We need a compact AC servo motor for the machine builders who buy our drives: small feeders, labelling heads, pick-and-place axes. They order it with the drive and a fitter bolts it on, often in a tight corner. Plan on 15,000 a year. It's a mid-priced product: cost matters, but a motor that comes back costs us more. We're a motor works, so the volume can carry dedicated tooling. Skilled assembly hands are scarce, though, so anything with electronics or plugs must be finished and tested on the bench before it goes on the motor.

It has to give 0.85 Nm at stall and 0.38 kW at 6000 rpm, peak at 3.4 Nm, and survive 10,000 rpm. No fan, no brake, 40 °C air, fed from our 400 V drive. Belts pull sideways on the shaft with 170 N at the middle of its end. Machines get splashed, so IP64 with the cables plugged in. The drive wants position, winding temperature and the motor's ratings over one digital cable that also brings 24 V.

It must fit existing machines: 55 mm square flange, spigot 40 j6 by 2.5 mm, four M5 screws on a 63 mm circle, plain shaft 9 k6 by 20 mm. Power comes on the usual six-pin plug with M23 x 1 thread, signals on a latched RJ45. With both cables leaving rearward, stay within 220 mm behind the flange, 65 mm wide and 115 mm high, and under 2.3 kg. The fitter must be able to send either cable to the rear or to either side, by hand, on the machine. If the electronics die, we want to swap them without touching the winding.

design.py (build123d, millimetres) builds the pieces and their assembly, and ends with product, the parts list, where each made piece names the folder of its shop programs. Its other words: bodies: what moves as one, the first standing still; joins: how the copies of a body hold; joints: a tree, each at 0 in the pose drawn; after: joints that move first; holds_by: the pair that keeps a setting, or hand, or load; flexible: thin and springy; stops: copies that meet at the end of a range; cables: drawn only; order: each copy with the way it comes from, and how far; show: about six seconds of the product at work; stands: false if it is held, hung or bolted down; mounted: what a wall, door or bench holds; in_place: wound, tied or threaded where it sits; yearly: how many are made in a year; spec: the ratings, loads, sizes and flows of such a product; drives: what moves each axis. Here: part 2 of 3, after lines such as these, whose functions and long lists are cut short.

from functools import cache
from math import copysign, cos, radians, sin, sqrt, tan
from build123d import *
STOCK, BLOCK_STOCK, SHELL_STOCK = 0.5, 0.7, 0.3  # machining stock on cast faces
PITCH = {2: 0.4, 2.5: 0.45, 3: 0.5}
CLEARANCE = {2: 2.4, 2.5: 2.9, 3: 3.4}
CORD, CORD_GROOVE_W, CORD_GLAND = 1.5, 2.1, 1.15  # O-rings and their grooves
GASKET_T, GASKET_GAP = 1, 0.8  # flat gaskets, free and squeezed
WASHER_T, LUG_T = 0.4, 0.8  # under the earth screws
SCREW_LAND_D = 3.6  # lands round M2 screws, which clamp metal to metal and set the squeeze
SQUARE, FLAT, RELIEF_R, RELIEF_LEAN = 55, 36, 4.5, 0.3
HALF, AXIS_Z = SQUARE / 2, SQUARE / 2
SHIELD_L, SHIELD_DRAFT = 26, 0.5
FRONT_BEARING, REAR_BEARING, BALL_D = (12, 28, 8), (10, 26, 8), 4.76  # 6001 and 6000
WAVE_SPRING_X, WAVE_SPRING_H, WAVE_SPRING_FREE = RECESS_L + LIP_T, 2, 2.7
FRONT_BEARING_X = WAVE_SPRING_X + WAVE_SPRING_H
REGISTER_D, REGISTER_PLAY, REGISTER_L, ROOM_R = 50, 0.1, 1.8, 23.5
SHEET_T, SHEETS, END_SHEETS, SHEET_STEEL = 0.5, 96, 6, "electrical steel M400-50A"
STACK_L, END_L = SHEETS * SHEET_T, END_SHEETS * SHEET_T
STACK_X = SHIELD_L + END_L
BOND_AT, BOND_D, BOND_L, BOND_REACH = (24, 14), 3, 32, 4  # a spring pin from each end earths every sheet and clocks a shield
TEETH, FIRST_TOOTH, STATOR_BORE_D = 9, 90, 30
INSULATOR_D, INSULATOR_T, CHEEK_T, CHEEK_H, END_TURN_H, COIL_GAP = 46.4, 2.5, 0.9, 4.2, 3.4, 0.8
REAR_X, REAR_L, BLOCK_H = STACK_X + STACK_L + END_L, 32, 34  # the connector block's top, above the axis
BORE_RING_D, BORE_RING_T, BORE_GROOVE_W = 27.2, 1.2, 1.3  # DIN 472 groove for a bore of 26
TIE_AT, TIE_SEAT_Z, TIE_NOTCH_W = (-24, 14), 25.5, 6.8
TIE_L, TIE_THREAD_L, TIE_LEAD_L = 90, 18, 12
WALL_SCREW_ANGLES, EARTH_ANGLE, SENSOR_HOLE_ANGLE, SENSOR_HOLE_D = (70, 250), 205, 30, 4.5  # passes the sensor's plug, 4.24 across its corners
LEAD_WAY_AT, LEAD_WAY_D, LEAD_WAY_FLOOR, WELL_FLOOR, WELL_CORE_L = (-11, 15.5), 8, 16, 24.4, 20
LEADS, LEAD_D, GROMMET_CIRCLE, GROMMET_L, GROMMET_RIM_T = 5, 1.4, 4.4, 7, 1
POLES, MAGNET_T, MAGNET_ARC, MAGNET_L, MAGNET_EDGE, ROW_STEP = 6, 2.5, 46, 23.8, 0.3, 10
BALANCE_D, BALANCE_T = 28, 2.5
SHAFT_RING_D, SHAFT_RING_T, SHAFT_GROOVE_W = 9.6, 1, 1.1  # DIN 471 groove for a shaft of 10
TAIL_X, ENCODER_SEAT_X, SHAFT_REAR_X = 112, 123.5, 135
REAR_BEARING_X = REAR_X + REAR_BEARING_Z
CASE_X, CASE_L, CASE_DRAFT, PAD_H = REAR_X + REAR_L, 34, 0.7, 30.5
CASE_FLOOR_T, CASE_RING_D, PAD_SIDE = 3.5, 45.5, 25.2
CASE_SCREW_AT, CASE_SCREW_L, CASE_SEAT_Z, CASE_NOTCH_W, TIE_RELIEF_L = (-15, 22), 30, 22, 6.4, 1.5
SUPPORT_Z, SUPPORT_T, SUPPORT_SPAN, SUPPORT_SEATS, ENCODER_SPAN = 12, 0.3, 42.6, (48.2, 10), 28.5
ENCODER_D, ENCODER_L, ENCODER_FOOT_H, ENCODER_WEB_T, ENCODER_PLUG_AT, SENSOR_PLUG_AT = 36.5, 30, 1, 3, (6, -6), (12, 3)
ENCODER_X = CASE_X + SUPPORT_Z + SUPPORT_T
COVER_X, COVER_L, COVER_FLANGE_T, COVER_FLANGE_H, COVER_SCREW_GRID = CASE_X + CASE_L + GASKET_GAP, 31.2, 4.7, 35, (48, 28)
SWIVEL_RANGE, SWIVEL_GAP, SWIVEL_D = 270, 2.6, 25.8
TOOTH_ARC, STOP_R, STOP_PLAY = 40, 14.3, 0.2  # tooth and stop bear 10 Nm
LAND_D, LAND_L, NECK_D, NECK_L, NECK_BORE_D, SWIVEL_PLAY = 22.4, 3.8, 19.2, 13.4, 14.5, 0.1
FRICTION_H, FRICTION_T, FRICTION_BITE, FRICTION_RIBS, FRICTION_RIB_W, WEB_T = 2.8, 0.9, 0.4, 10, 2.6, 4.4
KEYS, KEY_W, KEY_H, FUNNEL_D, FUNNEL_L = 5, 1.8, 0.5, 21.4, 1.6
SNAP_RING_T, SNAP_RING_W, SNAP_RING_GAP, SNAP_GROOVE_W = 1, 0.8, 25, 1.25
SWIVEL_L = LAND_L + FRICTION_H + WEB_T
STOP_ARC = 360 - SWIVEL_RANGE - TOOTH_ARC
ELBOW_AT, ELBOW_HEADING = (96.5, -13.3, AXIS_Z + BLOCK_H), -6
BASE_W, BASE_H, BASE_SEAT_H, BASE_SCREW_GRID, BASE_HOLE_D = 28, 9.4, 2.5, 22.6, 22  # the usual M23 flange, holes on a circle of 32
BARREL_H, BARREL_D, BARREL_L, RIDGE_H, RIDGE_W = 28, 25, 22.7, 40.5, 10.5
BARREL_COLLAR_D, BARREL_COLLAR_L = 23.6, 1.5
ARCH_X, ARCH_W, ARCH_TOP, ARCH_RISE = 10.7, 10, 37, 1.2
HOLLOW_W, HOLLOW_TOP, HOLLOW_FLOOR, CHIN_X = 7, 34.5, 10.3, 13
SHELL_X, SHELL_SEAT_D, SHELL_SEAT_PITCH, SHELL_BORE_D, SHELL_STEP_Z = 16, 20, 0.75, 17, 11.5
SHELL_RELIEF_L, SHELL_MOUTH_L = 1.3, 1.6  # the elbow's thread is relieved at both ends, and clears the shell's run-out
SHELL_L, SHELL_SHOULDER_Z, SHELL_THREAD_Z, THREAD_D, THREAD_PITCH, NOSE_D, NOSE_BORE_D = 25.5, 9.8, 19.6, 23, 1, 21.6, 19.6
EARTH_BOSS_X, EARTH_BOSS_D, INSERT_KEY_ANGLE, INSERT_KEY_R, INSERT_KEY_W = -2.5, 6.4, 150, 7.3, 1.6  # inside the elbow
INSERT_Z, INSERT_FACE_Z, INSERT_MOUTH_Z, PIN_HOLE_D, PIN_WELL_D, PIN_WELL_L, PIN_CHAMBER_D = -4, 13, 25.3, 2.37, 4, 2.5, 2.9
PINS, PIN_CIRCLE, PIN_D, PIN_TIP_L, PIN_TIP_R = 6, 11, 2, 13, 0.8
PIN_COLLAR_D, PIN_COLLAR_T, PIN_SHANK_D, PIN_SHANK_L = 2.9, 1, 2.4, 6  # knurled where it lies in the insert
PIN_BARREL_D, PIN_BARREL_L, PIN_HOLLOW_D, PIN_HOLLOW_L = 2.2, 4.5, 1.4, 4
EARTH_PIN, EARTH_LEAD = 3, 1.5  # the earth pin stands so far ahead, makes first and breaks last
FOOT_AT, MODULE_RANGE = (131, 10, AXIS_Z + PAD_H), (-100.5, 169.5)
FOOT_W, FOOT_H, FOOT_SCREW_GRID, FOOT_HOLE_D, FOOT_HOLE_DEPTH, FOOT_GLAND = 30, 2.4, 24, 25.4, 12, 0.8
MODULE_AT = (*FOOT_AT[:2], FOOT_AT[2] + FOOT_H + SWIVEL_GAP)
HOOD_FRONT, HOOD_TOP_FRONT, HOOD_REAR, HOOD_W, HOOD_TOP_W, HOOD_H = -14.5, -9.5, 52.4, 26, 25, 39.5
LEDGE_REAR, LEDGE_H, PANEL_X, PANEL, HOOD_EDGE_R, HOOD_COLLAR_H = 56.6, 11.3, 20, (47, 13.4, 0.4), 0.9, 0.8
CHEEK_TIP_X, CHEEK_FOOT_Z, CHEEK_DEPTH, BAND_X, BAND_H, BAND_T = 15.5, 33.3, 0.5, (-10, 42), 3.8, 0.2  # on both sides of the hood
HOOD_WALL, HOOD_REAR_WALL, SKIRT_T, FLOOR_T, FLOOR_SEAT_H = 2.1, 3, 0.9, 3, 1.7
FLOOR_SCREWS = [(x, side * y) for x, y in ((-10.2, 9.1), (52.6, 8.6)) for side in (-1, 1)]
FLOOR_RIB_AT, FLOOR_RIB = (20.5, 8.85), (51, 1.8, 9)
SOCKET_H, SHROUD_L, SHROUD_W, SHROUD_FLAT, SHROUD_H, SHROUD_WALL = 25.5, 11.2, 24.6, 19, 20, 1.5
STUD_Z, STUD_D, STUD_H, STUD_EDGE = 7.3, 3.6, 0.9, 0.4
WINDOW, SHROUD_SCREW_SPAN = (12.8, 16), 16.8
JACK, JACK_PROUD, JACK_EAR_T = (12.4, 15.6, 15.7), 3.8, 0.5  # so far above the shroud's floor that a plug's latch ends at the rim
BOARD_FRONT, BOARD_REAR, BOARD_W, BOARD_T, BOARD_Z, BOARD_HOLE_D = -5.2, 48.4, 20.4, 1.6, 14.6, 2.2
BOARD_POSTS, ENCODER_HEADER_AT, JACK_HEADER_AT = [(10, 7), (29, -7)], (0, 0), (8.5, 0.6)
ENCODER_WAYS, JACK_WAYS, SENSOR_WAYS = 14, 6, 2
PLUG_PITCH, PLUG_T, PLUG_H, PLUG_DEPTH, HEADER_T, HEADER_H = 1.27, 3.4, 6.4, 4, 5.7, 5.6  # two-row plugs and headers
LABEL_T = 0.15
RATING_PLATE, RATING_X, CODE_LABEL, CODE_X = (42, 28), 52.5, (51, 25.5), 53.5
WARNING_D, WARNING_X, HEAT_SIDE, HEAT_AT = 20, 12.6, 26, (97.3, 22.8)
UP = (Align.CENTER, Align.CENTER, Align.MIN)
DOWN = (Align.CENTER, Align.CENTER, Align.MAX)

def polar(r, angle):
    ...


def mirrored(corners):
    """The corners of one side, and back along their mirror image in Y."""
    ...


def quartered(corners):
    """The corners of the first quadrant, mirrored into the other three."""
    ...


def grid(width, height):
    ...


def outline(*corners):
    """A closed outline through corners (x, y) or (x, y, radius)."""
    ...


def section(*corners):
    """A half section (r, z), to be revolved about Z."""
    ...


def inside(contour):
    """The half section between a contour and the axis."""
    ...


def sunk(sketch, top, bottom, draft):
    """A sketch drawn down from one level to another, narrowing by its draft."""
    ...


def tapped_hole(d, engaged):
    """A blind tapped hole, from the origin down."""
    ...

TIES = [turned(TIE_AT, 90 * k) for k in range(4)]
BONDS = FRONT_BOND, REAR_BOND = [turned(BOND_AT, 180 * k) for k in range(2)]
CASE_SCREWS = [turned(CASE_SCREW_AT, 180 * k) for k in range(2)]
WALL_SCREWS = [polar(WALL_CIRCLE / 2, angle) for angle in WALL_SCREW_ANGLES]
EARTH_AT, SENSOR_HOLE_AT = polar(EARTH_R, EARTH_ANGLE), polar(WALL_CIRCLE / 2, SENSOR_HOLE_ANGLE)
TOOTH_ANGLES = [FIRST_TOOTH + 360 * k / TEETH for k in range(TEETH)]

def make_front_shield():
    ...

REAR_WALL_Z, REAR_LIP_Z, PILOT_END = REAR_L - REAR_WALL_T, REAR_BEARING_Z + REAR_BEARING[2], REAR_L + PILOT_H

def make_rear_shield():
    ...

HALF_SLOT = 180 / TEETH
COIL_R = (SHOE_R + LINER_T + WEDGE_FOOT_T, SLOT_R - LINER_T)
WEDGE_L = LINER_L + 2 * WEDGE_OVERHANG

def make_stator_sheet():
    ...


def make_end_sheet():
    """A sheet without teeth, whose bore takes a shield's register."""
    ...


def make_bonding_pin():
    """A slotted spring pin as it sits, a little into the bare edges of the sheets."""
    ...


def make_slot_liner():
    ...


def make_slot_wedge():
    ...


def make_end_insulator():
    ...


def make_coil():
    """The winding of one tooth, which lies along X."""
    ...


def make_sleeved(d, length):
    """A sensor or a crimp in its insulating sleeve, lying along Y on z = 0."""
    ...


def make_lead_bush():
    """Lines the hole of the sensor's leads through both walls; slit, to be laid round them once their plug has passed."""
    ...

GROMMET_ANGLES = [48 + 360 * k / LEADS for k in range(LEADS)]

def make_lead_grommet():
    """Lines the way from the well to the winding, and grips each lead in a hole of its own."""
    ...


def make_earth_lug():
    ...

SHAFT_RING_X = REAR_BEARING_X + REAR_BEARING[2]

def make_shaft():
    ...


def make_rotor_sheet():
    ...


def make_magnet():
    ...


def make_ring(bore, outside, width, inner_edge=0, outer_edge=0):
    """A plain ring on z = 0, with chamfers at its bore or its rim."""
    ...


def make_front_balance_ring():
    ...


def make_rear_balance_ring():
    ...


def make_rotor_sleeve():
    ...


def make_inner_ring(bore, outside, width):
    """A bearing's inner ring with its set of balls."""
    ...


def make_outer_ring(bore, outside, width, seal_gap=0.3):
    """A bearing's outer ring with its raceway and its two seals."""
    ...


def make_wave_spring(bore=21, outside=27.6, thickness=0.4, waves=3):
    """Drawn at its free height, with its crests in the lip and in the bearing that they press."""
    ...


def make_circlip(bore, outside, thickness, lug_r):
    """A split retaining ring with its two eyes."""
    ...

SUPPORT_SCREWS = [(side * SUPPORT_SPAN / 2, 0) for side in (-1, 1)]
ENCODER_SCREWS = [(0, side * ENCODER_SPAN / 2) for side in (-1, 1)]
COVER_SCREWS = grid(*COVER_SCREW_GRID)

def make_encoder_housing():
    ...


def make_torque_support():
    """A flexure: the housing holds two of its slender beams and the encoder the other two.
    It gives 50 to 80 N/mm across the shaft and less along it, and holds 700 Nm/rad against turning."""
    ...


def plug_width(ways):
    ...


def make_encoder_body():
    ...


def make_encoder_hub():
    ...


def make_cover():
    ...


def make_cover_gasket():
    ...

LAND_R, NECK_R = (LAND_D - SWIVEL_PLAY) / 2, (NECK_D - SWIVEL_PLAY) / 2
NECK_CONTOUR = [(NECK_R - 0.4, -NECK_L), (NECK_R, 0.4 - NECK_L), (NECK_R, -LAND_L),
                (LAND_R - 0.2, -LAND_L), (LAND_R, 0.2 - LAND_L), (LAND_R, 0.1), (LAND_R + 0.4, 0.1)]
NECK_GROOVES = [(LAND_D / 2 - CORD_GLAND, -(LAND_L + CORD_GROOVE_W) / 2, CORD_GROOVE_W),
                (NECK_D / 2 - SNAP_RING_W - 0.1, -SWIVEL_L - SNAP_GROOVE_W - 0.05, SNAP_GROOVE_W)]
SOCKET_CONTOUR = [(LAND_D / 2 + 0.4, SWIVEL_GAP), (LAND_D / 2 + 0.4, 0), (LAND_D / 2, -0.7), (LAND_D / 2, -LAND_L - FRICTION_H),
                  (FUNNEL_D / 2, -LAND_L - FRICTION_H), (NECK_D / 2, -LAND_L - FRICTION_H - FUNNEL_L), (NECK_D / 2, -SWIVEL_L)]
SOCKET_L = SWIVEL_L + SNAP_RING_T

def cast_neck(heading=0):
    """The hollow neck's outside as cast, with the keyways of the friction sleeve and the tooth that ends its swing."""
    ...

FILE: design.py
def neck_turnings():
    """What the lathe takes off the neck."""
    with BuildPart() as chips:
        revolve(section((0, -NECK_L), *NECK_CONTOUR, (LAND_R + 0.4, -NECK_L - 1), (0, -NECK_L - 1)), Axis.Z)
        for r, z, width in NECK_GROOVES:
            revolve(section((r, z), (LAND_R + 0.2, z), (LAND_R + 0.2, z + width), (r, z + width)), Axis.Z)
    return chips.part


def cast_socket():
    """The core of a swivel's socket, and under it the recess that keeps the open snap ring central."""
    floor, recess = -LAND_L - FRICTION_H + 0.3, NECK_R + SNAP_RING_W / 2 + 0.05
    with BuildPart() as core:
        revolve(inside([(LAND_D / 2 - 0.2, SWIVEL_GAP), (LAND_D / 2 - 0.4, floor), (FUNNEL_D / 2 - 0.2, floor),
                        (NECK_D / 2 - 0.25, floor - FUNNEL_L), (NECK_D / 2 - 0.4, -SWIVEL_L),
                        (recess, -SWIVEL_L), (recess + 0.02, -SOCKET_L)]), Axis.Z)
    return core.part


def stop_arc(heading, root=0):
    """The raised arc of a collar, about that heading, rising from so far below the collar's top."""
    with BuildPart() as arc:
        with BuildSketch(Plane.XY.offset(-root)):
            Circle(STOP_R)
            Polygon((0, 0), *[polar(2 * STOP_R, heading + side * STOP_ARC / 2) for side in (-1, 1)], align=None, mode=Mode.INTERSECT)
            Circle(10, mode=Mode.SUBTRACT)
            if root:
                offset(amount=root * tan(radians(1)), kind=Kind.INTERSECTION)
        extrude(amount=root + SWIVEL_GAP - STOP_PLAY, taper=1)
    return arc.part


def make_friction_sleeve():
    """Hard rubber, stretched on the neck and keyed to it; its ribs are drawn into the socket, which squeezes them by a fifth and holds about 1 Nm."""
    bore, rim, crest = NECK_R - 0.04, NECK_R + FRICTION_T, LAND_D / 2 + FRICTION_BITE
    with BuildPart() as sleeve:
        with BuildSketch():
            Circle(rim)
            with PolarLocations(crest, FRICTION_RIBS):
                RectangleRounded(crest - rim + 0.6, FRICTION_RIB_W, 0.5, align=(Align.MAX, Align.CENTER))
            Circle(bore, mode=Mode.SUBTRACT)
            with PolarLocations(NECK_R, KEYS):
                Rectangle(2 * KEY_H, KEY_W)
        extrude(amount=FRICTION_H)
        revolve(section((crest - 0.7, 0), (crest + 0.7, 0), (crest + 0.7, 1.6)), Axis.Z, mode=Mode.SUBTRACT)  # lead-in
    return sleeve.part


def make_snap_ring():
    """Flat wire: it closes into the neck's groove on the way in, and springs out by half its width into the recess under the socket."""
    with BuildPart() as ring:
        with BuildSketch():
            Circle(NECK_R + SNAP_RING_W / 2)
            Circle(NECK_R - SNAP_RING_W / 2, mode=Mode.SUBTRACT)
            Polygon((0, 0), *[polar(NECK_D, side * SNAP_RING_GAP / 2) for side in (-1, 1)], align=None, mode=Mode.SUBTRACT)
        extrude(amount=SNAP_RING_T)
    return ring.part


def make_o_ring(bore, cord):
    with BuildPart() as ring:
        Torus((bore + cord) / 2, cord / 2)
    return ring.part


# ---------------------------------------------------------------- power connector

BASE_STOP = (360 - SWIVEL_RANGE) / 2
BASE_SPIGOT_R = BASE_HOLE_D / 2 - 0.2


@cache
def base_casting():
    collar = SWIVEL_D / 2
    with BuildPart() as casting:
        with BuildSketch():
            RectangleRounded(BASE_W, BASE_W, 3)
        extrude(amount=BASE_H, taper=2)
        revolve(inside([(BASE_W, 0), (19, BASE_SEAT_H + 0.2), (14.2, 4), (collar, 6.5), (collar - 0.1, BASE_H)]), Axis.Z, mode=Mode.INTERSECT)
        with Locations((0, 0, BASE_H)):
            add(stop_arc(BASE_STOP, root=6))
        # A seat for each screw's head, open to its corner
        near, far = BASE_SCREW_GRID / 2 - 3, BASE_W
        with BuildSketch(Plane.XY.offset(BASE_SEAT_H)):
            with PolarLocations(0, 4):
                add(outline((near, near, 3), (far, near), (far, far), (near, far)))
        extrude(amount=BASE_H, taper=-1, mode=Mode.SUBTRACT)
        with GridLocations(BASE_SCREW_GRID, BASE_SCREW_GRID, 2, 2):
            Cone(CLEARANCE[3] / 2 - 0.1, CLEARANCE[3] / 2, BASE_SEAT_H, align=UP, mode=Mode.SUBTRACT)
        # O-ring groove and spigot
        revolve(section((BASE_SPIGOT_R, 0), (BASE_SPIGOT_R + CORD_GROOVE_W + 0.1, 0),
                        (BASE_SPIGOT_R + CORD_GROOVE_W, CORD_GLAND), (BASE_SPIGOT_R, CORD_GLAND)), Axis.Z, mode=Mode.SUBTRACT)
        revolve(inside([(BASE_SPIGOT_R - 0.05, BASE_H - SOCKET_L), (BASE_SPIGOT_R + 0.05, CORD_GLAND)]), Axis.Z)
        with Locations((0, 0, BASE_H)):
            add(cast_socket(), mode=Mode.SUBTRACT)
    return casting.part


def make_connector_base():
    with BuildPart() as base:
        add(base_casting())
        revolve(Pos(0, 0, BASE_H) * inside(SOCKET_CONTOUR), Axis.Z, mode=Mode.SUBTRACT)
    return base.part


BARREL = Plane((0, 0, BARREL_H), x_dir=(0, 1, 0), z_dir=(1, 0, 0))
BARREL_END, ELBOW_UNDERSIDE = BARREL_L + BARREL_COLLAR_L, BASE_H + SWIVEL_GAP
SHELL_SEAT_R, SHELL_RELIEF_R, SHELL_MOUTH_X = SHELL_SEAT_D / 2, SHELL_SEAT_D / 2 + 0.1, BARREL_END - SHELL_MOUTH_L
SHELL_SEAT_CONTOUR = [(SHELL_RELIEF_R, SHELL_X), (SHELL_RELIEF_R, SHELL_X + SHELL_RELIEF_L), (SHELL_SEAT_R, SHELL_X + SHELL_RELIEF_L),
                      (SHELL_SEAT_R, SHELL_MOUTH_X), (SHELL_RELIEF_R, SHELL_MOUTH_X + 0.1), (SHELL_RELIEF_R, BARREL_END)]
EARTH_ENGAGED = 6 - LUG_T - WASHER_T


def elbow_cores():
    """The cores of the barrel and of the neck, which meet in the bend; the first leaves the earth screw's boss and the insert's key."""
    boss, back, shoulder = EARTH_BOSS_D / 2, EARTH_BOSS_X - 5, SHELL_X + 0.3
    with BuildPart() as barrel:
        revolve(BARREL * inside([(0.9, back), (1.05, EARTH_BOSS_X), (boss, EARTH_BOSS_X), (boss + 0.3, back, 0.6), (8.6, back, 3), (9, shoulder),
                                 (9.2, shoulder), (9.35, BARREL_END)]), Axis(BARREL.origin, BARREL.z_dir))
        with BuildSketch(BARREL.offset(back)):
            with PolarLocations(INSERT_KEY_R - 0.4, 1, INSERT_KEY_ANGLE):
                Rectangle(4, INSERT_KEY_W + 0.8, align=(Align.MIN, Align.CENTER))
        extrude(amount=SHELL_X - 0.3 - back, taper=1, mode=Mode.SUBTRACT)
    with BuildPart() as neck:
        revolve(inside([(NECK_BORE_D / 2, BASE_H - NECK_L), (NECK_BORE_D / 2 - 0.7, BARREL_H - boss - 1.3)]), Axis.Z)
    return barrel.part, neck.part


@cache
def elbow_casting():
    ridge, column, chin = RIDGE_H - BARREL_H, SWIVEL_D / 2, HOLLOW_FLOOR + 0.1
    with BuildPart() as casting:
        # Barrel with its flat ridge, rounded at the back to the column
        with BuildSketch(BARREL.offset(-column)):
            Circle(BARREL_D / 2 - 0.1)
            add(outline((8.6, 7), (RIDGE_W / 2, ridge), (-RIDGE_W / 2, ridge), (-8.6, 7)))
        extrude(amount=column + BARREL_L)
        with BuildSketch():
            Circle(column - 0.1)
            Rectangle(2 * BARREL_L, SWIVEL_D, align=(Align.MIN, Align.CENTER))
        extrude(amount=RIDGE_H, mode=Mode.INTERSECT)
        revolve(inside([(column, ELBOW_UNDERSIDE), (column - 0.1, BARREL_H - 4), (column - 1, BARREL_H + 1)]), Axis.Z)
        with BuildSketch(BARREL.offset(BARREL_L)):
            Circle(BARREL_COLLAR_D / 2)
        extrude(amount=BARREL_COLLAR_L, taper=2)
        # A chin under the barrel, and on each side an arched hollow with a raised rim, which clears a screwdriver
        extrude(Pos(0, 0, ELBOW_UNDERSIDE) * outline((5, -chin), (CHIN_X, -chin), (CHIN_X + 0.4, 0), (CHIN_X, chin), (5, chin)),
                BARREL_H - ELBOW_UNDERSIDE)
        add(side_arches())
        hollow = sunk(arch(HOLLOW_W, BASE_H, HOLLOW_TOP), BARREL_D / 2 + 1, HOLLOW_FLOOR, 5).rotate(Axis.X, 90)
        add([hollow, hollow.mirror(Plane.XZ)], mode=Mode.SUBTRACT)
        with BuildSketch(Plane.XY.offset(RIDGE_H)):
            with Locations((18.7, 0)):
                Rectangle(3, 4.6)
        extrude(amount=-0.9, taper=5, mode=Mode.SUBTRACT)
        with Locations((0, 0, BASE_H)):
            add(cast_neck(-ELBOW_HEADING))
        add(elbow_cores(), mode=Mode.SUBTRACT)
    return casting.part


def arch(width, foot, top):
    half = width / 2
    return outline((ARCH_X - half, foot), (ARCH_X + half, foot), (ARCH_X + half, top, half - 0.1), (ARCH_X - half, top, half - 0.1))


def side_arches():
    """The raised arch on each side of the barrel, which runs out downward."""
    with BuildPart() as arches:
        extrude(Plane.XZ * arch(ARCH_W, BARREL_H - 4, ARCH_TOP), BARREL_D, both=True)
        with BuildSketch(BARREL):
            with Locations((0, ARCH_RISE)):
                Circle(BARREL_D / 2)
        extrude(amount=BARREL_L, mode=Mode.INTERSECT)
    return arches.part


def make_elbow():
    with BuildPart() as elbow:
        add(elbow_casting())
        with Locations((0, 0, BASE_H)):
            add(neck_turnings(), mode=Mode.SUBTRACT)
        revolve(BARREL * inside(SHELL_SEAT_CONTOUR), Axis(BARREL.origin, BARREL.z_dir), mode=Mode.SUBTRACT)
        with Locations(BARREL.offset(EARTH_BOSS_X)):
            add(tapped_hole(3, EARTH_ENGAGED), mode=Mode.SUBTRACT)
    return elbow.part


SHELL_TAIL_THREAD_L = SHELL_SHOULDER_Z - 2 * SHELL_SEAT_PITCH  # M20 x 0.75; it screws down on the elbow's shoulder, which sets the O-ring's squeeze
SHELL_NOSE_CONTOUR = [(NOSE_D / 2 - 0.3, SHELL_L), (NOSE_D / 2, SHELL_L - 0.3), (NOSE_D / 2, SHELL_THREAD_Z + 0.7),
                      (THREAD_D / 2, SHELL_THREAD_Z), (THREAD_D / 2, SHELL_SHOULDER_Z + 0.5)]
SHELL_TAIL_CONTOUR = [(SHELL_SEAT_R - 0.4, 0), (SHELL_SEAT_R, 0.4), (SHELL_SEAT_R, SHELL_SHOULDER_Z),
                      (THREAD_D / 2 - 0.2, SHELL_SHOULDER_Z), (THREAD_D / 2, SHELL_SHOULDER_Z + 0.5)]


@cache
def shell_casting():
    stock, bore, nose = SHELL_STOCK, SHELL_BORE_D / 2, NOSE_BORE_D / 2
    with BuildPart() as casting:
        revolve(section((bore - 0.1, -stock), (SHELL_SEAT_R + stock, -stock), (SHELL_SEAT_R + stock + 0.15, SHELL_SHOULDER_Z - stock),
                        (THREAD_D / 2 + stock + 0.15, SHELL_SHOULDER_Z - stock),
                        (THREAD_D / 2 + stock, SHELL_THREAD_Z + stock),
                        (NOSE_D / 2 + stock + 0.1, SHELL_THREAD_Z + 1.2), (NOSE_D / 2 + stock, SHELL_L + stock),
                        (nose + 0.15, SHELL_L + stock), (nose - 0.1, SHELL_STEP_Z), (bore + 0.15, SHELL_STEP_Z)), Axis.Z)
    return casting.part


def make_threaded_shell():
    with BuildPart() as shell:
        add(shell_casting())
        revolve(inside([*SHELL_TAIL_CONTOUR, *reversed(SHELL_NOSE_CONTOUR[:-1])]), Axis.Z, mode=Mode.INTERSECT)
    return shell.part


PIN_PLACES = [polar(PIN_CIRCLE / 2, 360 * k / PINS) for k in range(PINS)]
PIN_SEATS = [INSERT_FACE_Z - PIN_WELL_L + EARTH_LEAD * (k + 1 == EARTH_PIN) for k in range(PINS)]
LATCH_W, LATCH_T, LATCH_L, LATCH_BARB, LATCH_PLAY = 2.4, 0.9, 7.5, 0.5, 0.25
CODING_R, CODING_W = 7.7, 1.8


def make_contact_insert():
    body, cup, mouth = SHELL_BORE_D / 2 - 0.15, NOSE_BORE_D / 2 - 0.2, INSERT_MOUTH_Z
    with BuildPart() as insert:
        revolve(section((0, INSERT_FACE_Z - 2), (2.3, INSERT_FACE_Z - 2, 0.5), (2.7, INSERT_Z),
                        (body - 0.5, INSERT_Z), (body - 0.15, INSERT_Z + 0.6), (body, SHELL_STEP_Z), (cup, SHELL_STEP_Z), (cup + 0.25, mouth),
                        (cup - 0.65, mouth), (cup - 0.9, INSERT_FACE_Z), (0, INSERT_FACE_Z)), Axis.Z)
        # A rib at twelve o'clock lets the plug in one way only
        with BuildSketch(Plane.XY.offset(INSERT_FACE_Z)):
            with Locations((0, CODING_R)):
                Rectangle(CODING_W, cup - 0.2 - CODING_R, align=(Align.CENTER, Align.MIN))
        extrude(amount=mouth - 0.5 - INSERT_FACE_Z, taper=0.5)
        # Two latches, free in their windows, catch behind the shell; a slot takes the elbow's key
        with BuildSketch(Plane.XY.offset(INSERT_Z)):
            with PolarLocations(0, 2, 90):
                add(outline(*mirrored([(6.1, -0.7), (7.1, -2.1), (9, -2.4)])))
        extrude(amount=LATCH_L - INSERT_Z, taper=0.6, mode=Mode.SUBTRACT)
        for side in (-1, 1):
            edge = body - 0.2
            latch = [(edge - LATCH_T - 0.1, LATCH_L), (edge, LATCH_L), (edge, -LATCH_PLAY), (body + LATCH_BARB, -LATCH_PLAY),
                     (body + LATCH_BARB, -0.7), (edge - 0.1, -2.7), (edge - LATCH_T, -2.7)]
            extrude(Plane.YZ * outline(*[(side * y, z) for y, z in latch]), LATCH_W / 2, both=True)
        with BuildSketch(Plane.XY.offset(INSERT_Z)):
            with PolarLocations(INSERT_KEY_R - 0.5, 1, INSERT_KEY_ANGLE):
                Rectangle(3, INSERT_KEY_W + 0.7, align=(Align.MIN, Align.CENTER))
        extrude(amount=0.3 - INSERT_Z, taper=3, mode=Mode.SUBTRACT)
        # For each pin a well, a tight hole, and a chamber round its crimp
        well, hole, chamber = PIN_WELL_D / 2, PIN_HOLE_D / 2, PIN_CHAMBER_D / 2
        for at, seat in zip(PIN_PLACES, PIN_SEATS):
            tail = seat - PIN_SHANK_L
            revolve(Pos(*at) * inside([(chamber + 0.1, INSERT_Z), (chamber - 0.05, tail), (hole, tail), (hole, seat), (well, seat), (well + 0.05, INSERT_FACE_Z)]),
                    Axis((*at, 0), (0, 0, 1)), mode=Mode.SUBTRACT)
    return insert.part


PIN_TAIL_CONTOUR = [(PIN_BARREL_D / 2, -PIN_SHANK_L - PIN_BARREL_L), (PIN_BARREL_D / 2, -PIN_SHANK_L),
                    (PIN_SHANK_D / 2, 0.5 - PIN_SHANK_L), (PIN_SHANK_D / 2, 0)]


def make_pin():
    tail = -PIN_SHANK_L - PIN_BARREL_L
    with BuildPart() as pin:
        revolve(inside([*PIN_TAIL_CONTOUR, (PIN_COLLAR_D / 2, 0), (PIN_COLLAR_D / 2, PIN_COLLAR_T),
                        (PIN_D / 2, PIN_COLLAR_T), (PIN_D / 2, PIN_TIP_L, PIN_TIP_R)]), Axis.Z)
        revolve(section((0, tail), (PIN_HOLLOW_D / 2, tail), (PIN_HOLLOW_D / 2, tail + PIN_HOLLOW_L), (0, tail + PIN_HOLLOW_L + 0.3)),
                Axis.Z, mode=Mode.SUBTRACT)  # crimp barrel
    return pin.part


# ---------------------------------------------------------------- interface module

FOOT_STOP = sum(MODULE_RANGE) / 2 + 180
FOOT_SLEEVE_R, FOOT_RING_BORE = FOOT_HOLE_D / 2 - 0.15, 26


@cache
def foot_casting():
    with BuildPart() as casting:
        with BuildSketch():
            RectangleRounded(FOOT_W, FOOT_W, 3)
        extrude(amount=FOOT_H, taper=3)
        revolve(inside([(FOOT_SLEEVE_R - 0.15, FOOT_H - SOCKET_L), (FOOT_SLEEVE_R, 0)]), Axis.Z)
        groove = FOOT_RING_BORE / 2
        revolve(section((FOOT_SLEEVE_R, 0), (groove + 1.2, 0), (groove + 1.15, FOOT_GLAND), (FOOT_SLEEVE_R + 0.05, FOOT_GLAND)),
                Axis.Z, mode=Mode.SUBTRACT)
        with GridLocations(FOOT_SCREW_GRID, FOOT_SCREW_GRID, 2, 2):
            Cone(CLEARANCE[2.5] / 2 - 0.1, CLEARANCE[2.5] / 2, FOOT_H, align=UP, mode=Mode.SUBTRACT)
        with Locations((0, 0, FOOT_H)):
            add(stop_arc(FOOT_STOP))
            add(cast_socket(), mode=Mode.SUBTRACT)
    return casting.part


def make_module_foot():
    with BuildPart() as foot:
        add(foot_casting())
        revolve(Pos(0, 0, FOOT_H) * inside(SOCKET_CONTOUR), Axis.Z, mode=Mode.SUBTRACT)
    return foot.part


REBATE_H, HOOD_INNER_REAR = FLOOR_T + GASKET_GAP, HOOD_REAR - HOOD_REAR_WALL
HOOD_BACK = HOOD_REAR - HOOD_COLLAR_H
SOCKET = Plane((HOOD_REAR, 0, SOCKET_H), x_dir=(0, 1, 0), z_dir=(1, 0, 0))
SHROUD_SCREWS = [(side * SHROUD_SCREW_SPAN / 2, 0) for side in (-1, 1)]
FLOOR_ENGAGED, BOARD_ENGAGED = 6 + FLOOR_SEAT_H - REBATE_H, 6 - BOARD_T


def hood_plan(z, inset=0, rear=None, corner=1.2):
    """The hood's plan at height z, or an outline so far inside it."""
    front = HOOD_FRONT + (HOOD_TOP_FRONT - HOOD_FRONT) * z / HOOD_H + inset
    side = (HOOD_W + (HOOD_TOP_W - HOOD_W) * z / HOOD_H) / 2 - inset
    return mirrored([(front, -side, corner), (rear or LEDGE_REAR - inset - z / 40, -side, 0.5)])


def hood_side(inset):
    """A plane so far inside the hood's near side, with X to the rear and Y up the side."""
    return Plane((0, inset - HOOD_W / 2, 0), x_dir=(1, 0, 0), z_dir=(0, -HOOD_H, (HOOD_W - HOOD_TOP_W) / 2))


def hood_room(z, inset):
    """The room inside the hood at height z, between the two front screw bosses."""
    (front, side, _), *_ = hood_plan(z, inset)
    boss_x, boss_y = -7.2 + z / 60, -6.2 + z / 60
    return Pos(0, 0, z) * outline(*mirrored([(front, boss_y), (boss_x, boss_y), (boss_x, side), (HOOD_INNER_REAR - z / 60, side, 0.8)]))


def ledge_top(x):
    """The ledge under the socket falls two degrees toward the rear."""
    return LEDGE_H - (x - HOOD_BACK) * tan(radians(2))


def hood_core():
    """The rebate for the floor, the room for the board, and a pocket in the ledge."""
    with BuildPart() as core:
        loft([Pos(0, 0, z) * outline(*hood_plan(z, SKIRT_T, corner=0.5)) for z in (0, REBATE_H)], ruled=True)
        loft([hood_room(z, HOOD_WALL) for z in (REBATE_H, HOOD_H - HOOD_WALL)], ruled=True)
        with BuildSketch(Plane.XY.offset(REBATE_H)):
            with Locations((HOOD_INNER_REAR + 0.5, 0)):
                RectangleRounded(9, 10, 1)
        extrude(amount=LEDGE_H - HOOD_WALL - REBATE_H, taper=2)
    return core.part


@cache
def hood_casting():
    with BuildPart() as casting:
        loft([Pos(0, 0, z) * outline(*hood_plan(z)) for z in (0, HOOD_H)], ruled=True)
        # The rear face stands square above the ledge, and carries a low collar under the shroud
        extrude(Plane.XZ * outline(*[(x, ledge_top(x)) for x in (HOOD_BACK, LEDGE_REAR + 1)], (LEDGE_REAR + 1, HOOD_H + 1), (HOOD_BACK, HOOD_H + 1)),
                HOOD_W, both=True, mode=Mode.SUBTRACT)
        fillet(casting.edges().group_by(Axis.Z)[-1], HOOD_EDGE_R)
        extrude(SOCKET.offset(-HOOD_COLLAR_H) * shroud_section(-0.2), HOOD_COLLAR_H, dir=SOCKET.z_dir, taper=3)
        # On each side a wedge-shaped cheek lies back at the upper front, and a low band runs along the rim
        cheek, band = hood_side(CHEEK_DEPTH), hood_side(-BAND_T)
        slope = (HOOD_H - CHEEK_FOOT_Z) / (CHEEK_TIP_X - HOOD_TOP_FRONT)
        with BuildPart(mode=Mode.PRIVATE) as recess:
            extrude(cheek * outline((HOOD_FRONT, HOOD_H - slope * (CHEEK_TIP_X - HOOD_FRONT)), (CHEEK_TIP_X + 1 / slope, HOOD_H + 1), (HOOD_FRONT, HOOD_H + 1)),
                    1, dir=cheek.z_dir)
        add([recess.part, recess.part.mirror(Plane.XZ)], mode=Mode.SUBTRACT)
        with BuildPart(mode=Mode.PRIVATE) as rib:
            extrude(band * outline((BAND_X[0], -1), (BAND_X[1], -1), (BAND_X[1] - 0.3, BAND_H), (BAND_X[0] + 0.3, BAND_H)), 2 * BAND_T, dir=-band.z_dir)
            split(bisect_by=Plane.XY, keep=Keep.TOP)
        add([rib.part, rib.part.mirror(Plane.XZ)])
        with BuildSketch(Plane.XY.offset(HOOD_H)):
            with Locations((PANEL_X, 0)):
                RectangleRounded(*PANEL[:2], 0.6)
        extrude(amount=-PANEL[2], taper=10, mode=Mode.SUBTRACT)
        add(hood_core(), mode=Mode.SUBTRACT)
        with BuildSketch(SOCKET):
            RectangleRounded(*WINDOW, 0.6)
        extrude(amount=-HOOD_REAR_WALL - 1, taper=1, mode=Mode.SUBTRACT)
    return casting.part


def make_module_hood():
    with BuildPart() as hood:
        add(hood_casting())
        with Locations(*[Location((*at, REBATE_H), (180, 0, 0)) for at in FLOOR_SCREWS]):
            add(tapped_hole(2, FLOOR_ENGAGED), mode=Mode.SUBTRACT)
        with Locations(SOCKET):
            with Locations(*SHROUD_SCREWS):
                Hole(2 / 2, HOOD_REAR_WALL + 1)
    return hood.part


@cache
def floor_casting():
    with BuildPart() as casting:
        loft([Pos(0, 0, z) * outline(*hood_plan(z, SKIRT_T + 0.15, corner=0.5)) for z in (0, FLOOR_T)], ruled=True)
        # Posts for the board
        with BuildSketch(Plane.XY.offset(FLOOR_T)):
            with Locations(*BOARD_POSTS):
                Circle(2.6)
        extrude(amount=BOARD_Z - FLOOR_T, taper=1)
        # Two ribs keep it flat on its gasket and carry a pull on the module
        with BuildSketch(Plane.XY.offset(FLOOR_T)):
            with Locations(*mirrored([FLOOR_RIB_AT])):
                RectangleRounded(*FLOOR_RIB[:2], 0.6)
        extrude(amount=FLOOR_RIB[2], taper=1)
        with Locations(*[(*at, FLOOR_T) for at in FLOOR_SCREWS]):
            Cone(SCREW_LAND_D / 2, SCREW_LAND_D / 2 - 0.05, GASKET_GAP, align=UP)
        with Locations((0, 0, -SWIVEL_GAP)):
            add(cast_neck())
        revolve(inside([(NECK_BORE_D / 2, -SWIVEL_GAP - NECK_L), (NECK_BORE_D / 2 - 0.4, FLOOR_T)]), Axis.Z, mode=Mode.SUBTRACT)
        for at in FLOOR_SCREWS:
            revolve(Pos(*at) * inside([(2.2, 0), (2.1, FLOOR_SEAT_H), (CLEARANCE[2] / 2, FLOOR_SEAT_H), (CLEARANCE[2] / 2 - 0.05, REBATE_H)]),
                    Axis((*at, 0), (0, 0, 1)), mode=Mode.SUBTRACT)
    return casting.part


def make_module_floor():
    with BuildPart() as floor:
        add(floor_casting())
        with Locations((0, 0, -SWIVEL_GAP)):
            add(neck_turnings(), mode=Mode.SUBTRACT)
        with Locations(*[(*at, BOARD_Z) for at in BOARD_POSTS]):
            add(tapped_hole(2, BOARD_ENGAGED), mode=Mode.SUBTRACT)
    return floor.part


def make_floor_gasket():
    with BuildPart() as gasket:
        with BuildSketch():
            add(outline(*hood_plan(REBATE_H, SKIRT_T + 0.1, corner=0.5)))
            add(outline(*mirrored([(-10.5, -5.5, 1), (-6.5, -5.5, 1), (-6.5, -10, 1), (HOOD_INNER_REAR - 0.3, -10, 1),
                                   (HOOD_INNER_REAR - 0.3, -4.5, 1), (53.3, -4.5, 1)])), mode=Mode.SUBTRACT)
            # The corners are cut away round the lands
            reach = SCREW_LAND_D / 2 + 0.2
            for x, y in FLOOR_SCREWS:
                with Locations((x + copysign(reach, x), y + copysign(reach, y))):
                    RectangleRounded(4 * reach, 4 * reach, 1, mode=Mode.SUBTRACT)
        extrude(amount=GASKET_T)
    return gasket.part


def shroud_section(wall=0):
    return outline((SHROUD_W / 2 - wall, 0), (SHROUD_FLAT / 2 - 0.8 * wall, SHROUD_H / 2 - wall, 0.8),
                   (0.8 * wall - SHROUD_FLAT / 2, SHROUD_H / 2 - wall, 0.8),
                   (wall - SHROUD_W / 2, 0), (0.8 * wall - SHROUD_FLAT / 2, wall - SHROUD_H / 2, 0.8),
                   (SHROUD_FLAT / 2 - 0.8 * wall, wall - SHROUD_H / 2, 0.8))

def make_socket_shroud():
    with BuildPart() as shroud:
        extrude(shroud_section(), SHROUD_L)
        # Studs for the plug's latch
        with BuildSketch(Plane.YZ):
            with Locations((0, STUD_Z)):
                Circle(STUD_D / 2)
        extrude(amount=SHROUD_W / 2 + STUD_H, both=True)
        tips = shroud.edges().group_by(Axis.X)
        chamfer(tips[0] + tips[-1], STUD_EDGE)
        add(sunk(shroud_section(SHROUD_WALL), SHROUD_L, SHROUD_WALL, 1), mode=Mode.SUBTRACT)
        with Locations(*SHROUD_SCREWS):
            Cone(SCREW_LAND_D / 2 - 0.05, SCREW_LAND_D / 2, GASKET_GAP, align=DOWN)
        with BuildSketch(Plane.XY.offset(-GASKET_GAP)):
            RectangleRounded(*WINDOW, 0.6)
            with Locations(*SHROUD_SCREWS):
                Circle(CLEARANCE[2] / 2 + 0.05)
        extrude(amount=GASKET_GAP + SHROUD_WALL, taper=1.5, mode=Mode.SUBTRACT)
    return shroud.part


def make_shroud_gasket():
    with BuildPart() as gasket:
        with BuildSketch():
            add(shroud_section())
            RectangleRounded(*WINDOW, 0.6, mode=Mode.SUBTRACT)
            SlotCenterToCenter(SHROUD_SCREW_SPAN, SCREW_LAND_D + 0.4, mode=Mode.SUBTRACT)
        extrude(amount=GASKET_T)
    return gasket.part


def make_interface_board():
    with BuildPart() as board:
        with BuildSketch():
            add(outline(*mirrored([(BOARD_FRONT, -BOARD_W / 2), (BOARD_REAR, -BOARD_W / 2)])))
            with Locations(*BOARD_POSTS):
                Circle(BOARD_HOLE_D / 2, mode=Mode.SUBTRACT)
        extrude(amount=BOARD_T)
    return board.part


def make_signal_socket():
    """A screened RJ45 jack (IEC 60603-7) that lies on its side, with its two ears on z = 0; the ears bond its screen to the housing."""
    with BuildPart() as jack:
        with Locations((0, 0, JACK_PROUD)):
            Box(*JACK, align=DOWN)
        fillet(jack.edges().filter_by(Axis.Z), 0.6)
        with BuildSketch():
            SlotCenterToCenter(SHROUD_SCREW_SPAN, 3.8)
            with Locations(*SHROUD_SCREWS):
                Circle(1.1, mode=Mode.SUBTRACT)
        extrude(amount=JACK_EAR_T)
        with BuildSketch(Plane.XY.offset(JACK_PROUD)):
            add(outline(*mirrored([(5.1, 5.95), (-1.9, 5.95), (-1.9, 3.1), (-3.5, 3.1), (-3.5, 2), (-5.1, 2)])))
        extrude(amount=-13, mode=Mode.SUBTRACT)
    return jack.part


def make_header(ways):
    """An upright shrouded header on z = 0."""
    with BuildPart() as header:
        Box(HEADER_T, plug_width(ways) + 2, HEADER_H, align=UP)
        with Locations((0, 0, HEADER_H)):
            Box(PLUG_T, plug_width(ways), PLUG_DEPTH, align=DOWN, mode=Mode.SUBTRACT)
    return header.part


def make_plug(ways):
    with BuildPart() as plug:
        Box(PLUG_T + 0.04, plug_width(ways), PLUG_H, align=UP)
    return plug.part


# ---------------------------------------------------------------- labels

HEAT_CORNERS = [(*polar(HEAT_SIDE / sqrt(3), angle), 0.6) for angle in (90, 210, 330)]


def label_corners(width, height):
    return quartered([(width / 2, height / 2, 2)])


def make_rating_plate():
    with BuildPart() as label:
        extrude(outline(*label_corners(*RATING_PLATE)), LABEL_T)
    return label.part


def make_code_label():
    with BuildPart() as label:
        extrude(outline(*label_corners(*CODE_LABEL)), LABEL_T)
    return label.part


def make_shaft_warning():
    with BuildPart() as label:
        Cylinder(WARNING_D / 2, LABEL_T, align=UP)
    return label.part


def make_heat_warning():
    with BuildPart() as label:
        extrude(outline(*HEAT_CORNERS), LABEL_T)
    return label.part


# ---------------------------------------------------------------- screws

# Head diameter, head height, rounding of its edge and the key across flats
HEADS = {
    ("ISO4762", 3): (5.5, 3, 0.3, 2.5),
    ("ISO4762", 2.5): (4.5, 2.5, 0.25, 2),
    ("ISO4762", 2): (3.8, 2, 0.2, 1.5),
    ("ISO7380", 2.5): (4.7, 1.4, 1.15, 1.5),
    ("ISO7045", 2): (4, 1.6, 0.85, 1.4),
}
SOCKET_SHARE = 0.55  # of the head's height


def make_screw(standard, d, length):
    head_d, head_h, edge, key = HEADS[standard, d]
    tip = 0.12 * d
    with BuildPart() as screw:
        revolve(inside([(d / 2 - tip, -length), (d / 2, tip - length), (d / 2, 0), (head_d / 2, 0), (head_d / 2, head_h, edge)]), Axis.Z)
        with BuildSketch(Plane.XY.offset(head_h)):
            if standard == "ISO7045":
                Rectangle(1.5 * key, 0.5)
                Rectangle(0.5, 1.5 * key)
            else:
                RegularPolygon(key / 2, 6, major_radius=False)
        extrude(amount=-SOCKET_SHARE * head_h, mode=Mode.SUBTRACT)
    return screw.part


def make_lock_washer():
    return make_ring(3.2, 6, WASHER_T)  # pressed flat, without its teeth


def make_tie_screw():
    """A socket head screw, longer than the standard's."""
    return make_screw("ISO4762", 3, TIE_L)


# ---------------------------------------------------------------- places


def axial(x, at=(0, 0), angle=0):
    """A place at x along the shaft and at (across, up) from it, with Z pointing to the rear."""
    return Plane((x, at[0], AXIS_Z + at[1]), x_dir=(0, 1, 0), z_dir=(1, 0, 0)).location * Rot(0, 0, angle)


FLIP = Rot(0, 180, 0)
BASE, FOOT, MODULE = Location(ELBOW_AT), Location(FOOT_AT), Location(MODULE_AT)
ELBOW = BASE * Rot(0, 0, ELBOW_HEADING)
SHELL = ELBOW * BARREL.offset(SHELL_X).location
SWIVELS = [BASE * Pos(0, 0, BASE_H), FOOT * Pos(0, 0, FOOT_H)]
BOARD = MODULE * Pos(0, 0, BOARD_Z)
SHROUD = MODULE * SOCKET.offset(GASKET_GAP).location
JACK_SEAT = SHROUD * Pos(0, 0, SHROUD_WALL)
ENCODER_HEADER, JACK_HEADER = BOARD * Pos(*ENCODER_HEADER_AT) * FLIP, BOARD * Pos(*JACK_HEADER_AT, BOARD_T)
PLUGGED = Pos(0, 0, HEADER_H - PLUG_DEPTH)
LUGS = [axial(REAR_X + REAR_WALL_Z, EARTH_AT, EARTH_ANGLE - 192) * FLIP, ELBOW * BARREL.offset(EARTH_BOSS_X).location * Rot(0, 0, 180)]
GROMMET = Location((REAR_X + LEAD_WAY_AT[1], LEAD_WAY_AT[0], AXIS_Z + WELL_FLOOR))
ROWS = [(STACK_X, -ROW_STEP / 2), (STACK_X + STACK_L - MAGNET_L, ROW_STEP / 2)]
END_TURN_X = STACK_X + STACK_L + INSULATOR_T + END_TURN_H
END_TURN_R = sum(COIL_R) / 2
SPLICE_TEETH, STAR_TOOTH, SENSOR_TOOTH, STAR_AT, STAR_D, STAR_L = (3, 4, 5), 7, 8, (END_TURN_R - 0.7, 1), 3, 7
GASKET_SINK = (GASKET_T - GASKET_GAP) / 2
ENCODER_PLUG_X = ENCODER_X + ENCODER_FOOT_H + ENCODER_L - PLUG_DEPTH
REGISTER_GLAND = END_L - REGISTER_L
SHIELD_RINGS_X = (STACK_X - REGISTER_GLAND / 2, STACK_X + STACK_L + REGISTER_GLAND / 2)
TOP, SIDE = Location((0, 0, SQUARE)), Plane.XZ.offset(HALF).location


def on_draft(side, face_x, x, across=0):
    """A place on a shield's side, which leans in from the face where its die parts."""
    parting = face_x - STOCK
    return side * Pos(parting, across) * Rot(0, SHIELD_DRAFT, 0) * Pos(x - parting, 0)


if __name__ == "__main__":
    stator_sheet, end_sheet, rotor_sheet = make_stator_sheet(), make_end_sheet(), make_rotor_sheet()
    liner, wedge, insulator, coil = make_slot_liner(), make_slot_wedge(), make_end_insulator(), make_coil()
    magnet, pin, sleeve, snap_ring = make_magnet(), make_pin(), make_friction_sleeve(), make_snap_ring()
    swivel_o_ring, plug, crimp = make_o_ring(20, CORD), make_plug(ENCODER_WAYS), make_sleeved(STAR_D, STAR_L)
    assembly = Compound(children=[
        axial(REAR_X) * make_rear_shield(),  # Rear shield-1
        axial(0) * make_front_shield(),  # Front shield-1
        *[axial(x) * make_o_ring(REGISTER_D - 2 * CORD, CORD) for x in SHIELD_RINGS_X],  # Shield O-ring
        *[axial(REAR_X + TIE_SEAT_Z, at) * make_tie_screw() for at in TIES],  # Tie screw
        *[axial(x + k * SHEET_T) * end_sheet for x in (SHIELD_L, STACK_X + STACK_L) for k in range(END_SHEETS)],  # End sheet
        *[axial(STACK_X + k * SHEET_T) * stator_sheet for k in range(SHEETS)],  # Stator sheet
        axial(SHIELD_L - BOND_REACH, FRONT_BOND) * make_bonding_pin(),  # Bonding pin-1
        axial(REAR_X + BOND_REACH - BOND_L, REAR_BOND, 180) * make_bonding_pin(),  # Bonding pin-2
        *[axial(STACK_X - INSULATOR_T, angle=angle + HALF_SLOT) * liner for angle in TOOTH_ANGLES],  # Slot liner
        axial(STACK_X) * FLIP * insulator,  # End insulator-1
        axial(STACK_X + STACK_L) * insulator,  # End insulator-2
        *[axial(STACK_X + STACK_L / 2, angle=angle) * coil for angle in TOOTH_ANGLES],  # Coil
        *[axial(STACK_X + (STACK_L - WEDGE_L) / 2, angle=angle + HALF_SLOT) * wedge for angle in TOOTH_ANGLES],  # Slot wedge
        *[axial(END_TURN_X, angle=TOOTH_ANGLES[tooth]) * Pos(END_TURN_R, 0) * crimp for tooth in SPLICE_TEETH],  # Phase splice
        axial(END_TURN_X, angle=TOOTH_ANGLES[STAR_TOOTH]) * Pos(*STAR_AT) * crimp,  # Star point-1
        axial(END_TURN_X, angle=TOOTH_ANGLES[SENSOR_TOOTH]) * Pos(END_TURN_R, 0) * make_sleeved(2.2, 8),  # Temperature sensor-1
        *[lug * make_earth_lug() for lug in LUGS],  # Earth lug
        *[lug * Pos(0, 0, LUG_T) * make_lock_washer() for lug in LUGS],  # Lock washer
        *[lug * Pos(0, 0, LUG_T + WASHER_T) * make_screw("ISO4762", 3, 6) for lug in LUGS],  # Earth screw
        axial(0) * make_shaft(),  # Shaft-1
        axial(STACK_X - BALANCE_T) * make_front_balance_ring(),  # Front balance ring-1
        axial(STACK_X + STACK_L) * make_rear_balance_ring(),  # Rear balance ring-1
        *[axial(STACK_X + k * SHEET_T, angle=ROWS[2 * k // SHEETS][1]) * rotor_sheet for k in range(SHEETS)],  # Rotor sheet
        *[axial(x, angle=step + 360 * k / POLES) * magnet for x, step in ROWS for k in range(POLES)],  # Magnet
        axial(STACK_X) * make_rotor_sleeve(),  # Rotor sleeve-1
        axial(WAVE_SPRING_X) * make_wave_spring(),  # Wave spring-1
        axial(FRONT_BEARING_X) * make_inner_ring(*FRONT_BEARING),  # Front bearing inner ring-1
        axial(FRONT_BEARING_X) * make_outer_ring(*FRONT_BEARING, seal_gap=0.02),  # Front bearing outer ring-1
        axial(REAR_BEARING_X) * make_inner_ring(*REAR_BEARING),  # Rear bearing inner ring-1
        axial(REAR_BEARING_X) * make_outer_ring(*REAR_BEARING),  # Rear bearing outer ring-1
        axial(REAR_BEARING_X - BORE_RING_T) * make_circlip(22.6, BORE_RING_D, BORE_RING_T, 10.5),  # Bore circlip-1
        axial(SHAFT_RING_X) * make_circlip(SHAFT_RING_D, 12.6, SHAFT_RING_T, 6.2),  # Shaft circlip-1
        axial(CASE_X) * make_encoder_housing(),  # Encoder housing-1
        axial(CASE_X + CORD_GLAND / 2) * make_o_ring(CASE_RING_D - CORD, CORD),  # Housing O-ring-1
        *[axial(CASE_X + CASE_SEAT_Z, at) * make_screw("ISO4762", 3, CASE_SCREW_L) for at in CASE_SCREWS],  # Long housing screw
        *[axial(CASE_X + CASE_FLOOR_T, at) * make_screw("ISO4762", 3, 8) for at in WALL_SCREWS],  # Short housing screw
        axial(CASE_X + CASE_FLOOR_T, SENSOR_HOLE_AT) * make_lead_bush(),  # Lead bush-1
        axial(CASE_X + SUPPORT_Z) * make_torque_support(),  # Torque support-1
        *[axial(ENCODER_X, at) * make_screw("ISO4762", 2.5, 4) for at in SUPPORT_SCREWS],  # Support screw
        axial(ENCODER_X) * make_encoder_body(),  # Encoder body-1
        axial(ENCODER_X) * make_encoder_hub(),  # Encoder hub-1
        *[axial(CASE_X + SUPPORT_Z, at) * FLIP * make_screw("ISO7045", 2, 5) for at in ENCODER_SCREWS],  # Encoder screw
        axial(SHAFT_REAR_X + ENCODER_WEB_T) * make_screw("ISO4762", 3, 10),  # Hub screw-1
        axial(ENCODER_PLUG_X, ENCODER_PLUG_AT, 90) * plug,  # Harness plug-1
        axial(ENCODER_PLUG_X, SENSOR_PLUG_AT, 90) * make_plug(SENSOR_WAYS),  # Sensor plug-1
        axial(CASE_X + CASE_L - GASKET_SINK) * make_cover_gasket(),  # Cover gasket-1
        axial(COVER_X) * make_cover(),  # Cover-1
        *[axial(COVER_X + COVER_FLANGE_T, at) * make_screw("ISO4762", 2.5, 10) for at in COVER_SCREWS],  # Cover screw
        GROMMET * make_lead_grommet(),  # Lead grommet-1
        BASE * make_connector_base(),  # Connector base-1
        BASE * Pos(0, 0, CORD_GLAND / 2) * make_o_ring(22, CORD),  # Base O-ring-1
        *[BASE * Pos(*at, BASE_SEAT_H) * make_screw("ISO4762", 3, 8) for at in grid(BASE_SCREW_GRID, BASE_SCREW_GRID)],  # Base screw
        *[swivel * Location((0, 0, -LAND_L - FRICTION_H), keyed) * sleeve for swivel, keyed in zip(SWIVELS, (ELBOW_HEADING, 0))],  # Friction sleeve
        *[swivel * Pos(0, 0, -LAND_L / 2) * swivel_o_ring for swivel in SWIVELS],  # Swivel O-ring
        *[swivel * Pos(0, 0, -SOCKET_L - 0.05) * snap_ring for swivel in SWIVELS],  # Snap ring
        ELBOW * make_elbow(),  # Elbow-1
        SHELL * make_threaded_shell(),  # Threaded shell-1
        SHELL * Pos(0, 0, (BARREL_END - SHELL_X + SHELL_SHOULDER_Z) / 2) * make_o_ring(SHELL_SEAT_D, 2),  # Shell O-ring-1
        SHELL * make_contact_insert(),  # Contact insert-1
        *[SHELL * Pos(*at, seat) * pin for at, seat in zip(PIN_PLACES, PIN_SEATS)],  # Pin
        FOOT * make_module_foot(),  # Module foot-1
        FOOT * Pos(0, 0, FOOT_GLAND / 2) * make_o_ring(FOOT_RING_BORE, 1),  # Foot O-ring-1
        *[FOOT * Pos(*at, FOOT_H) * make_screw("ISO7380", 2.5, 6) for at in grid(FOOT_SCREW_GRID, FOOT_SCREW_GRID)],  # Foot screw
        MODULE * make_module_floor(),  # Module floor-1
        MODULE * Pos(0, 0, FLOOR_T - GASKET_SINK) * make_floor_gasket(),  # Floor gasket-1
        MODULE * make_module_hood(),  # Module hood-1
        *[MODULE * Pos(*at, FLOOR_SEAT_H) * FLIP * make_screw("ISO7045", 2, 6) for at in FLOOR_SCREWS],  # Floor screw
        BOARD * make_interface_board(),  # Interface board-1
        *[BOARD * Pos(*at, BOARD_T) * make_screw("ISO7045", 2, 6) for at in BOARD_POSTS],  # Board screw
        ENCODER_HEADER * make_header(ENCODER_WAYS),  # Encoder header-1
        ENCODER_HEADER * PLUGGED * plug,  # Harness plug-2
        JACK_HEADER * make_header(JACK_WAYS),  # Socket header-1
        JACK_HEADER * PLUGGED * make_plug(JACK_WAYS),  # Socket plug-1
        SHROUD * Pos(0, 0, -GASKET_GAP - GASKET_SINK) * make_shroud_gasket(),  # Shroud gasket-1
        SHROUD * make_socket_shroud(),  # Socket shroud-1
        JACK_SEAT * make_signal_socket(),  # Signal socket-1
        *[JACK_SEAT * Pos(*at, JACK_EAR_T) * make_screw("ISO4762", 2, 6) for at in SHROUD_SCREWS],  # Shroud screw
        TOP * Pos(RATING_X, 0) * make_rating_plate(),  # Rating plate-1
        on_draft(TOP, 0, WARNING_X) * make_shaft_warning(),  # Shaft warning-1
        SIDE * Pos(CODE_X, AXIS_Z) * make_code_label(),  # Code label-1
        on_draft(SIDE, REAR_X, *HEAT_AT) * make_heat_warning(),  # Heat warning-1
    ])


def copies(name, count):
    return [f"{name}-{k + 1}" for k in range(count)]


def point(place):
    return [round(v, 2) for v in place.position]


def heading(place):
    """The way that a place's Z points."""
    return [round(v, 3) for v in Plane(place).z_dir]


def put(*names, way, travel):
    return {"put": list(names), "from": way, "travel": travel}


def stacked(sheets):
    return [{"put": sheets[:1]}, *[put(sheet, way=REAR, travel=1) for sheet in sheets[1:]]]


def made(folder, material, finish, **more):
    return {"folder": folder, "material": material, "finish": finish, **more}


def female(d, start, end, pitch=None):
    return {"male": False, "d": d, "pitch": pitch or PITCH[d], "from": start, "to": end}


def knot(body, place, at, way):
    """A point of a cable and its direction, given in the coordinates of a place."""
    plane = Plane(place)
    along = (plane.from_local_coords(tuple(way)) - plane.origin).normalized()
    return [body, [round(v, 2) for v in plane.from_local_coords(at)], [round(v, 3) for v in along]]


def fixed(x, at, way):
    """A point of a cable in the housings: x along the shaft, (across, up) from it, and its direction."""
    return knot("frame", Location(), (x, at[0], AXIS_Z + at[1]), way)


def on_tooth(tooth, x, at, way):
    """A point of a wire at (outward, round) on a tooth; its direction is (outward, round, rearward)."""
    return knot("frame", axial(x, angle=TOOTH_ANGLES[tooth]), (*at, 0), way)


def cable(d, colour, *knots):
    return {"d": d, "finish": f"{colour} plastic", "through": list(knots)}


def through_neck(hole, steps=4):
    """From a hole of the grommet up the elbow's neck, wound by the swivel's whole range, so that it unwinds as the elbow is turned."""
    (x, y, foot), top = GROMMET.position - BASE.position, BARREL_H - 11
    narrow, wide = GROMMET_CIRCLE / 2, NECK_BORE_D / 2 - 2.1
    knots = [knot("frame", GROMMET, (*polar(narrow, GROMMET_ANGLES[hole]), z), ABOVE) for z in (-GROMMET_L, GROMMET_RIM_T)]
    for k in range(1, steps + 1):
        angle, left = GROMMET_ANGLES[hole] + SWIVEL_RANGE * k / 4, 1 - k / 4
        r = wide + (narrow - wide) * left
        (u, v), swirl = polar(r, angle), polar(r / 5.5 if left else 0.15, angle + 90)
        knots.append(knot("connector" if k > 2 else "frame", BASE, (u + x * left, v + y * left, top + (foot - top) * left), (*swirl, 1)))
    return knots


def into_pin(pin):
    """The end of a lead, in its chamber and the crimp barrel of a pin."""
    at, tail = PIN_PLACES[pin - 1], PIN_SEATS[pin - 1] - PIN_SHANK_L - PIN_BARREL_L
    return [knot("connector", SHELL, (*at, z), REARWARD) for z in (INSERT_Z, tail)]


def phase_lead(colour, tooth, hole, pin):
    """0.5 mm2, from its splice round the room behind the winding, which is its slack for assembly, to a pin."""
    way_round = [on_tooth(tooth - k, END_TURN_X + STAR_D + 2.5 * k, (END_TURN_R, 0), (0, -1, 0.3)) for k in range(1, tooth - 1)]
    return cable(LEAD_D, colour, on_tooth(tooth, END_TURN_X + STAR_D / 2, (END_TURN_R, -STAR_L / 2), (0, -1, 0)),
                 *way_round, *through_neck(hole), *into_pin(pin))


def earth_lead(side, *way):
    """0.5 mm2, from the rear shield's lug, which takes both earth leads."""
    return cable(LEAD_D, "#9acd32", knot("frame", LUGS[0], (side * LEAD_D / 2, 9, 1.5), (0, 1, 0)), *way)


def phase_start(tooth):
    """The start of a phase, from its first coil into the splice."""
    return cable(WIRE_D, COPPER, on_tooth(tooth, END_TURN_X, (END_TURN_R - 1.9, 0), REARWARD),
                 on_tooth(tooth, END_TURN_X + 1.8, (END_TURN_R - 3.2, 3.5), (0, 1, 0)), on_tooth(tooth, END_TURN_X + 1.6, (END_TURN_R - 1.6, 5.2), (1, 0, 0)),
                 on_tooth(tooth, END_TURN_X + STAR_D / 2, (END_TURN_R, STAR_L / 2), (0, -1, 0)))


def crossover(tooth):
    """The winding wire in a glass sleeve, from one coil to the next of its phase, round the front end turns."""
    face, r = STACK_X - INSULATOR_T - END_TURN_H, END_TURN_R + 1.2 * (tooth % PHASES) - 0.4
    way_round = [knot("frame", axial(face - 3.8, angle=TOOTH_ANGLES[tooth] + angle), (r + 0.4, 0, 0), (0, 1, 0)) for angle in (18, 46, 74, 102)]
    return cable(1, SLEEVING, on_tooth(tooth, face, (r, 2), FORWARD), *way_round, on_tooth((tooth + PHASES) % TEETH, face, (r, -2), REARWARD))
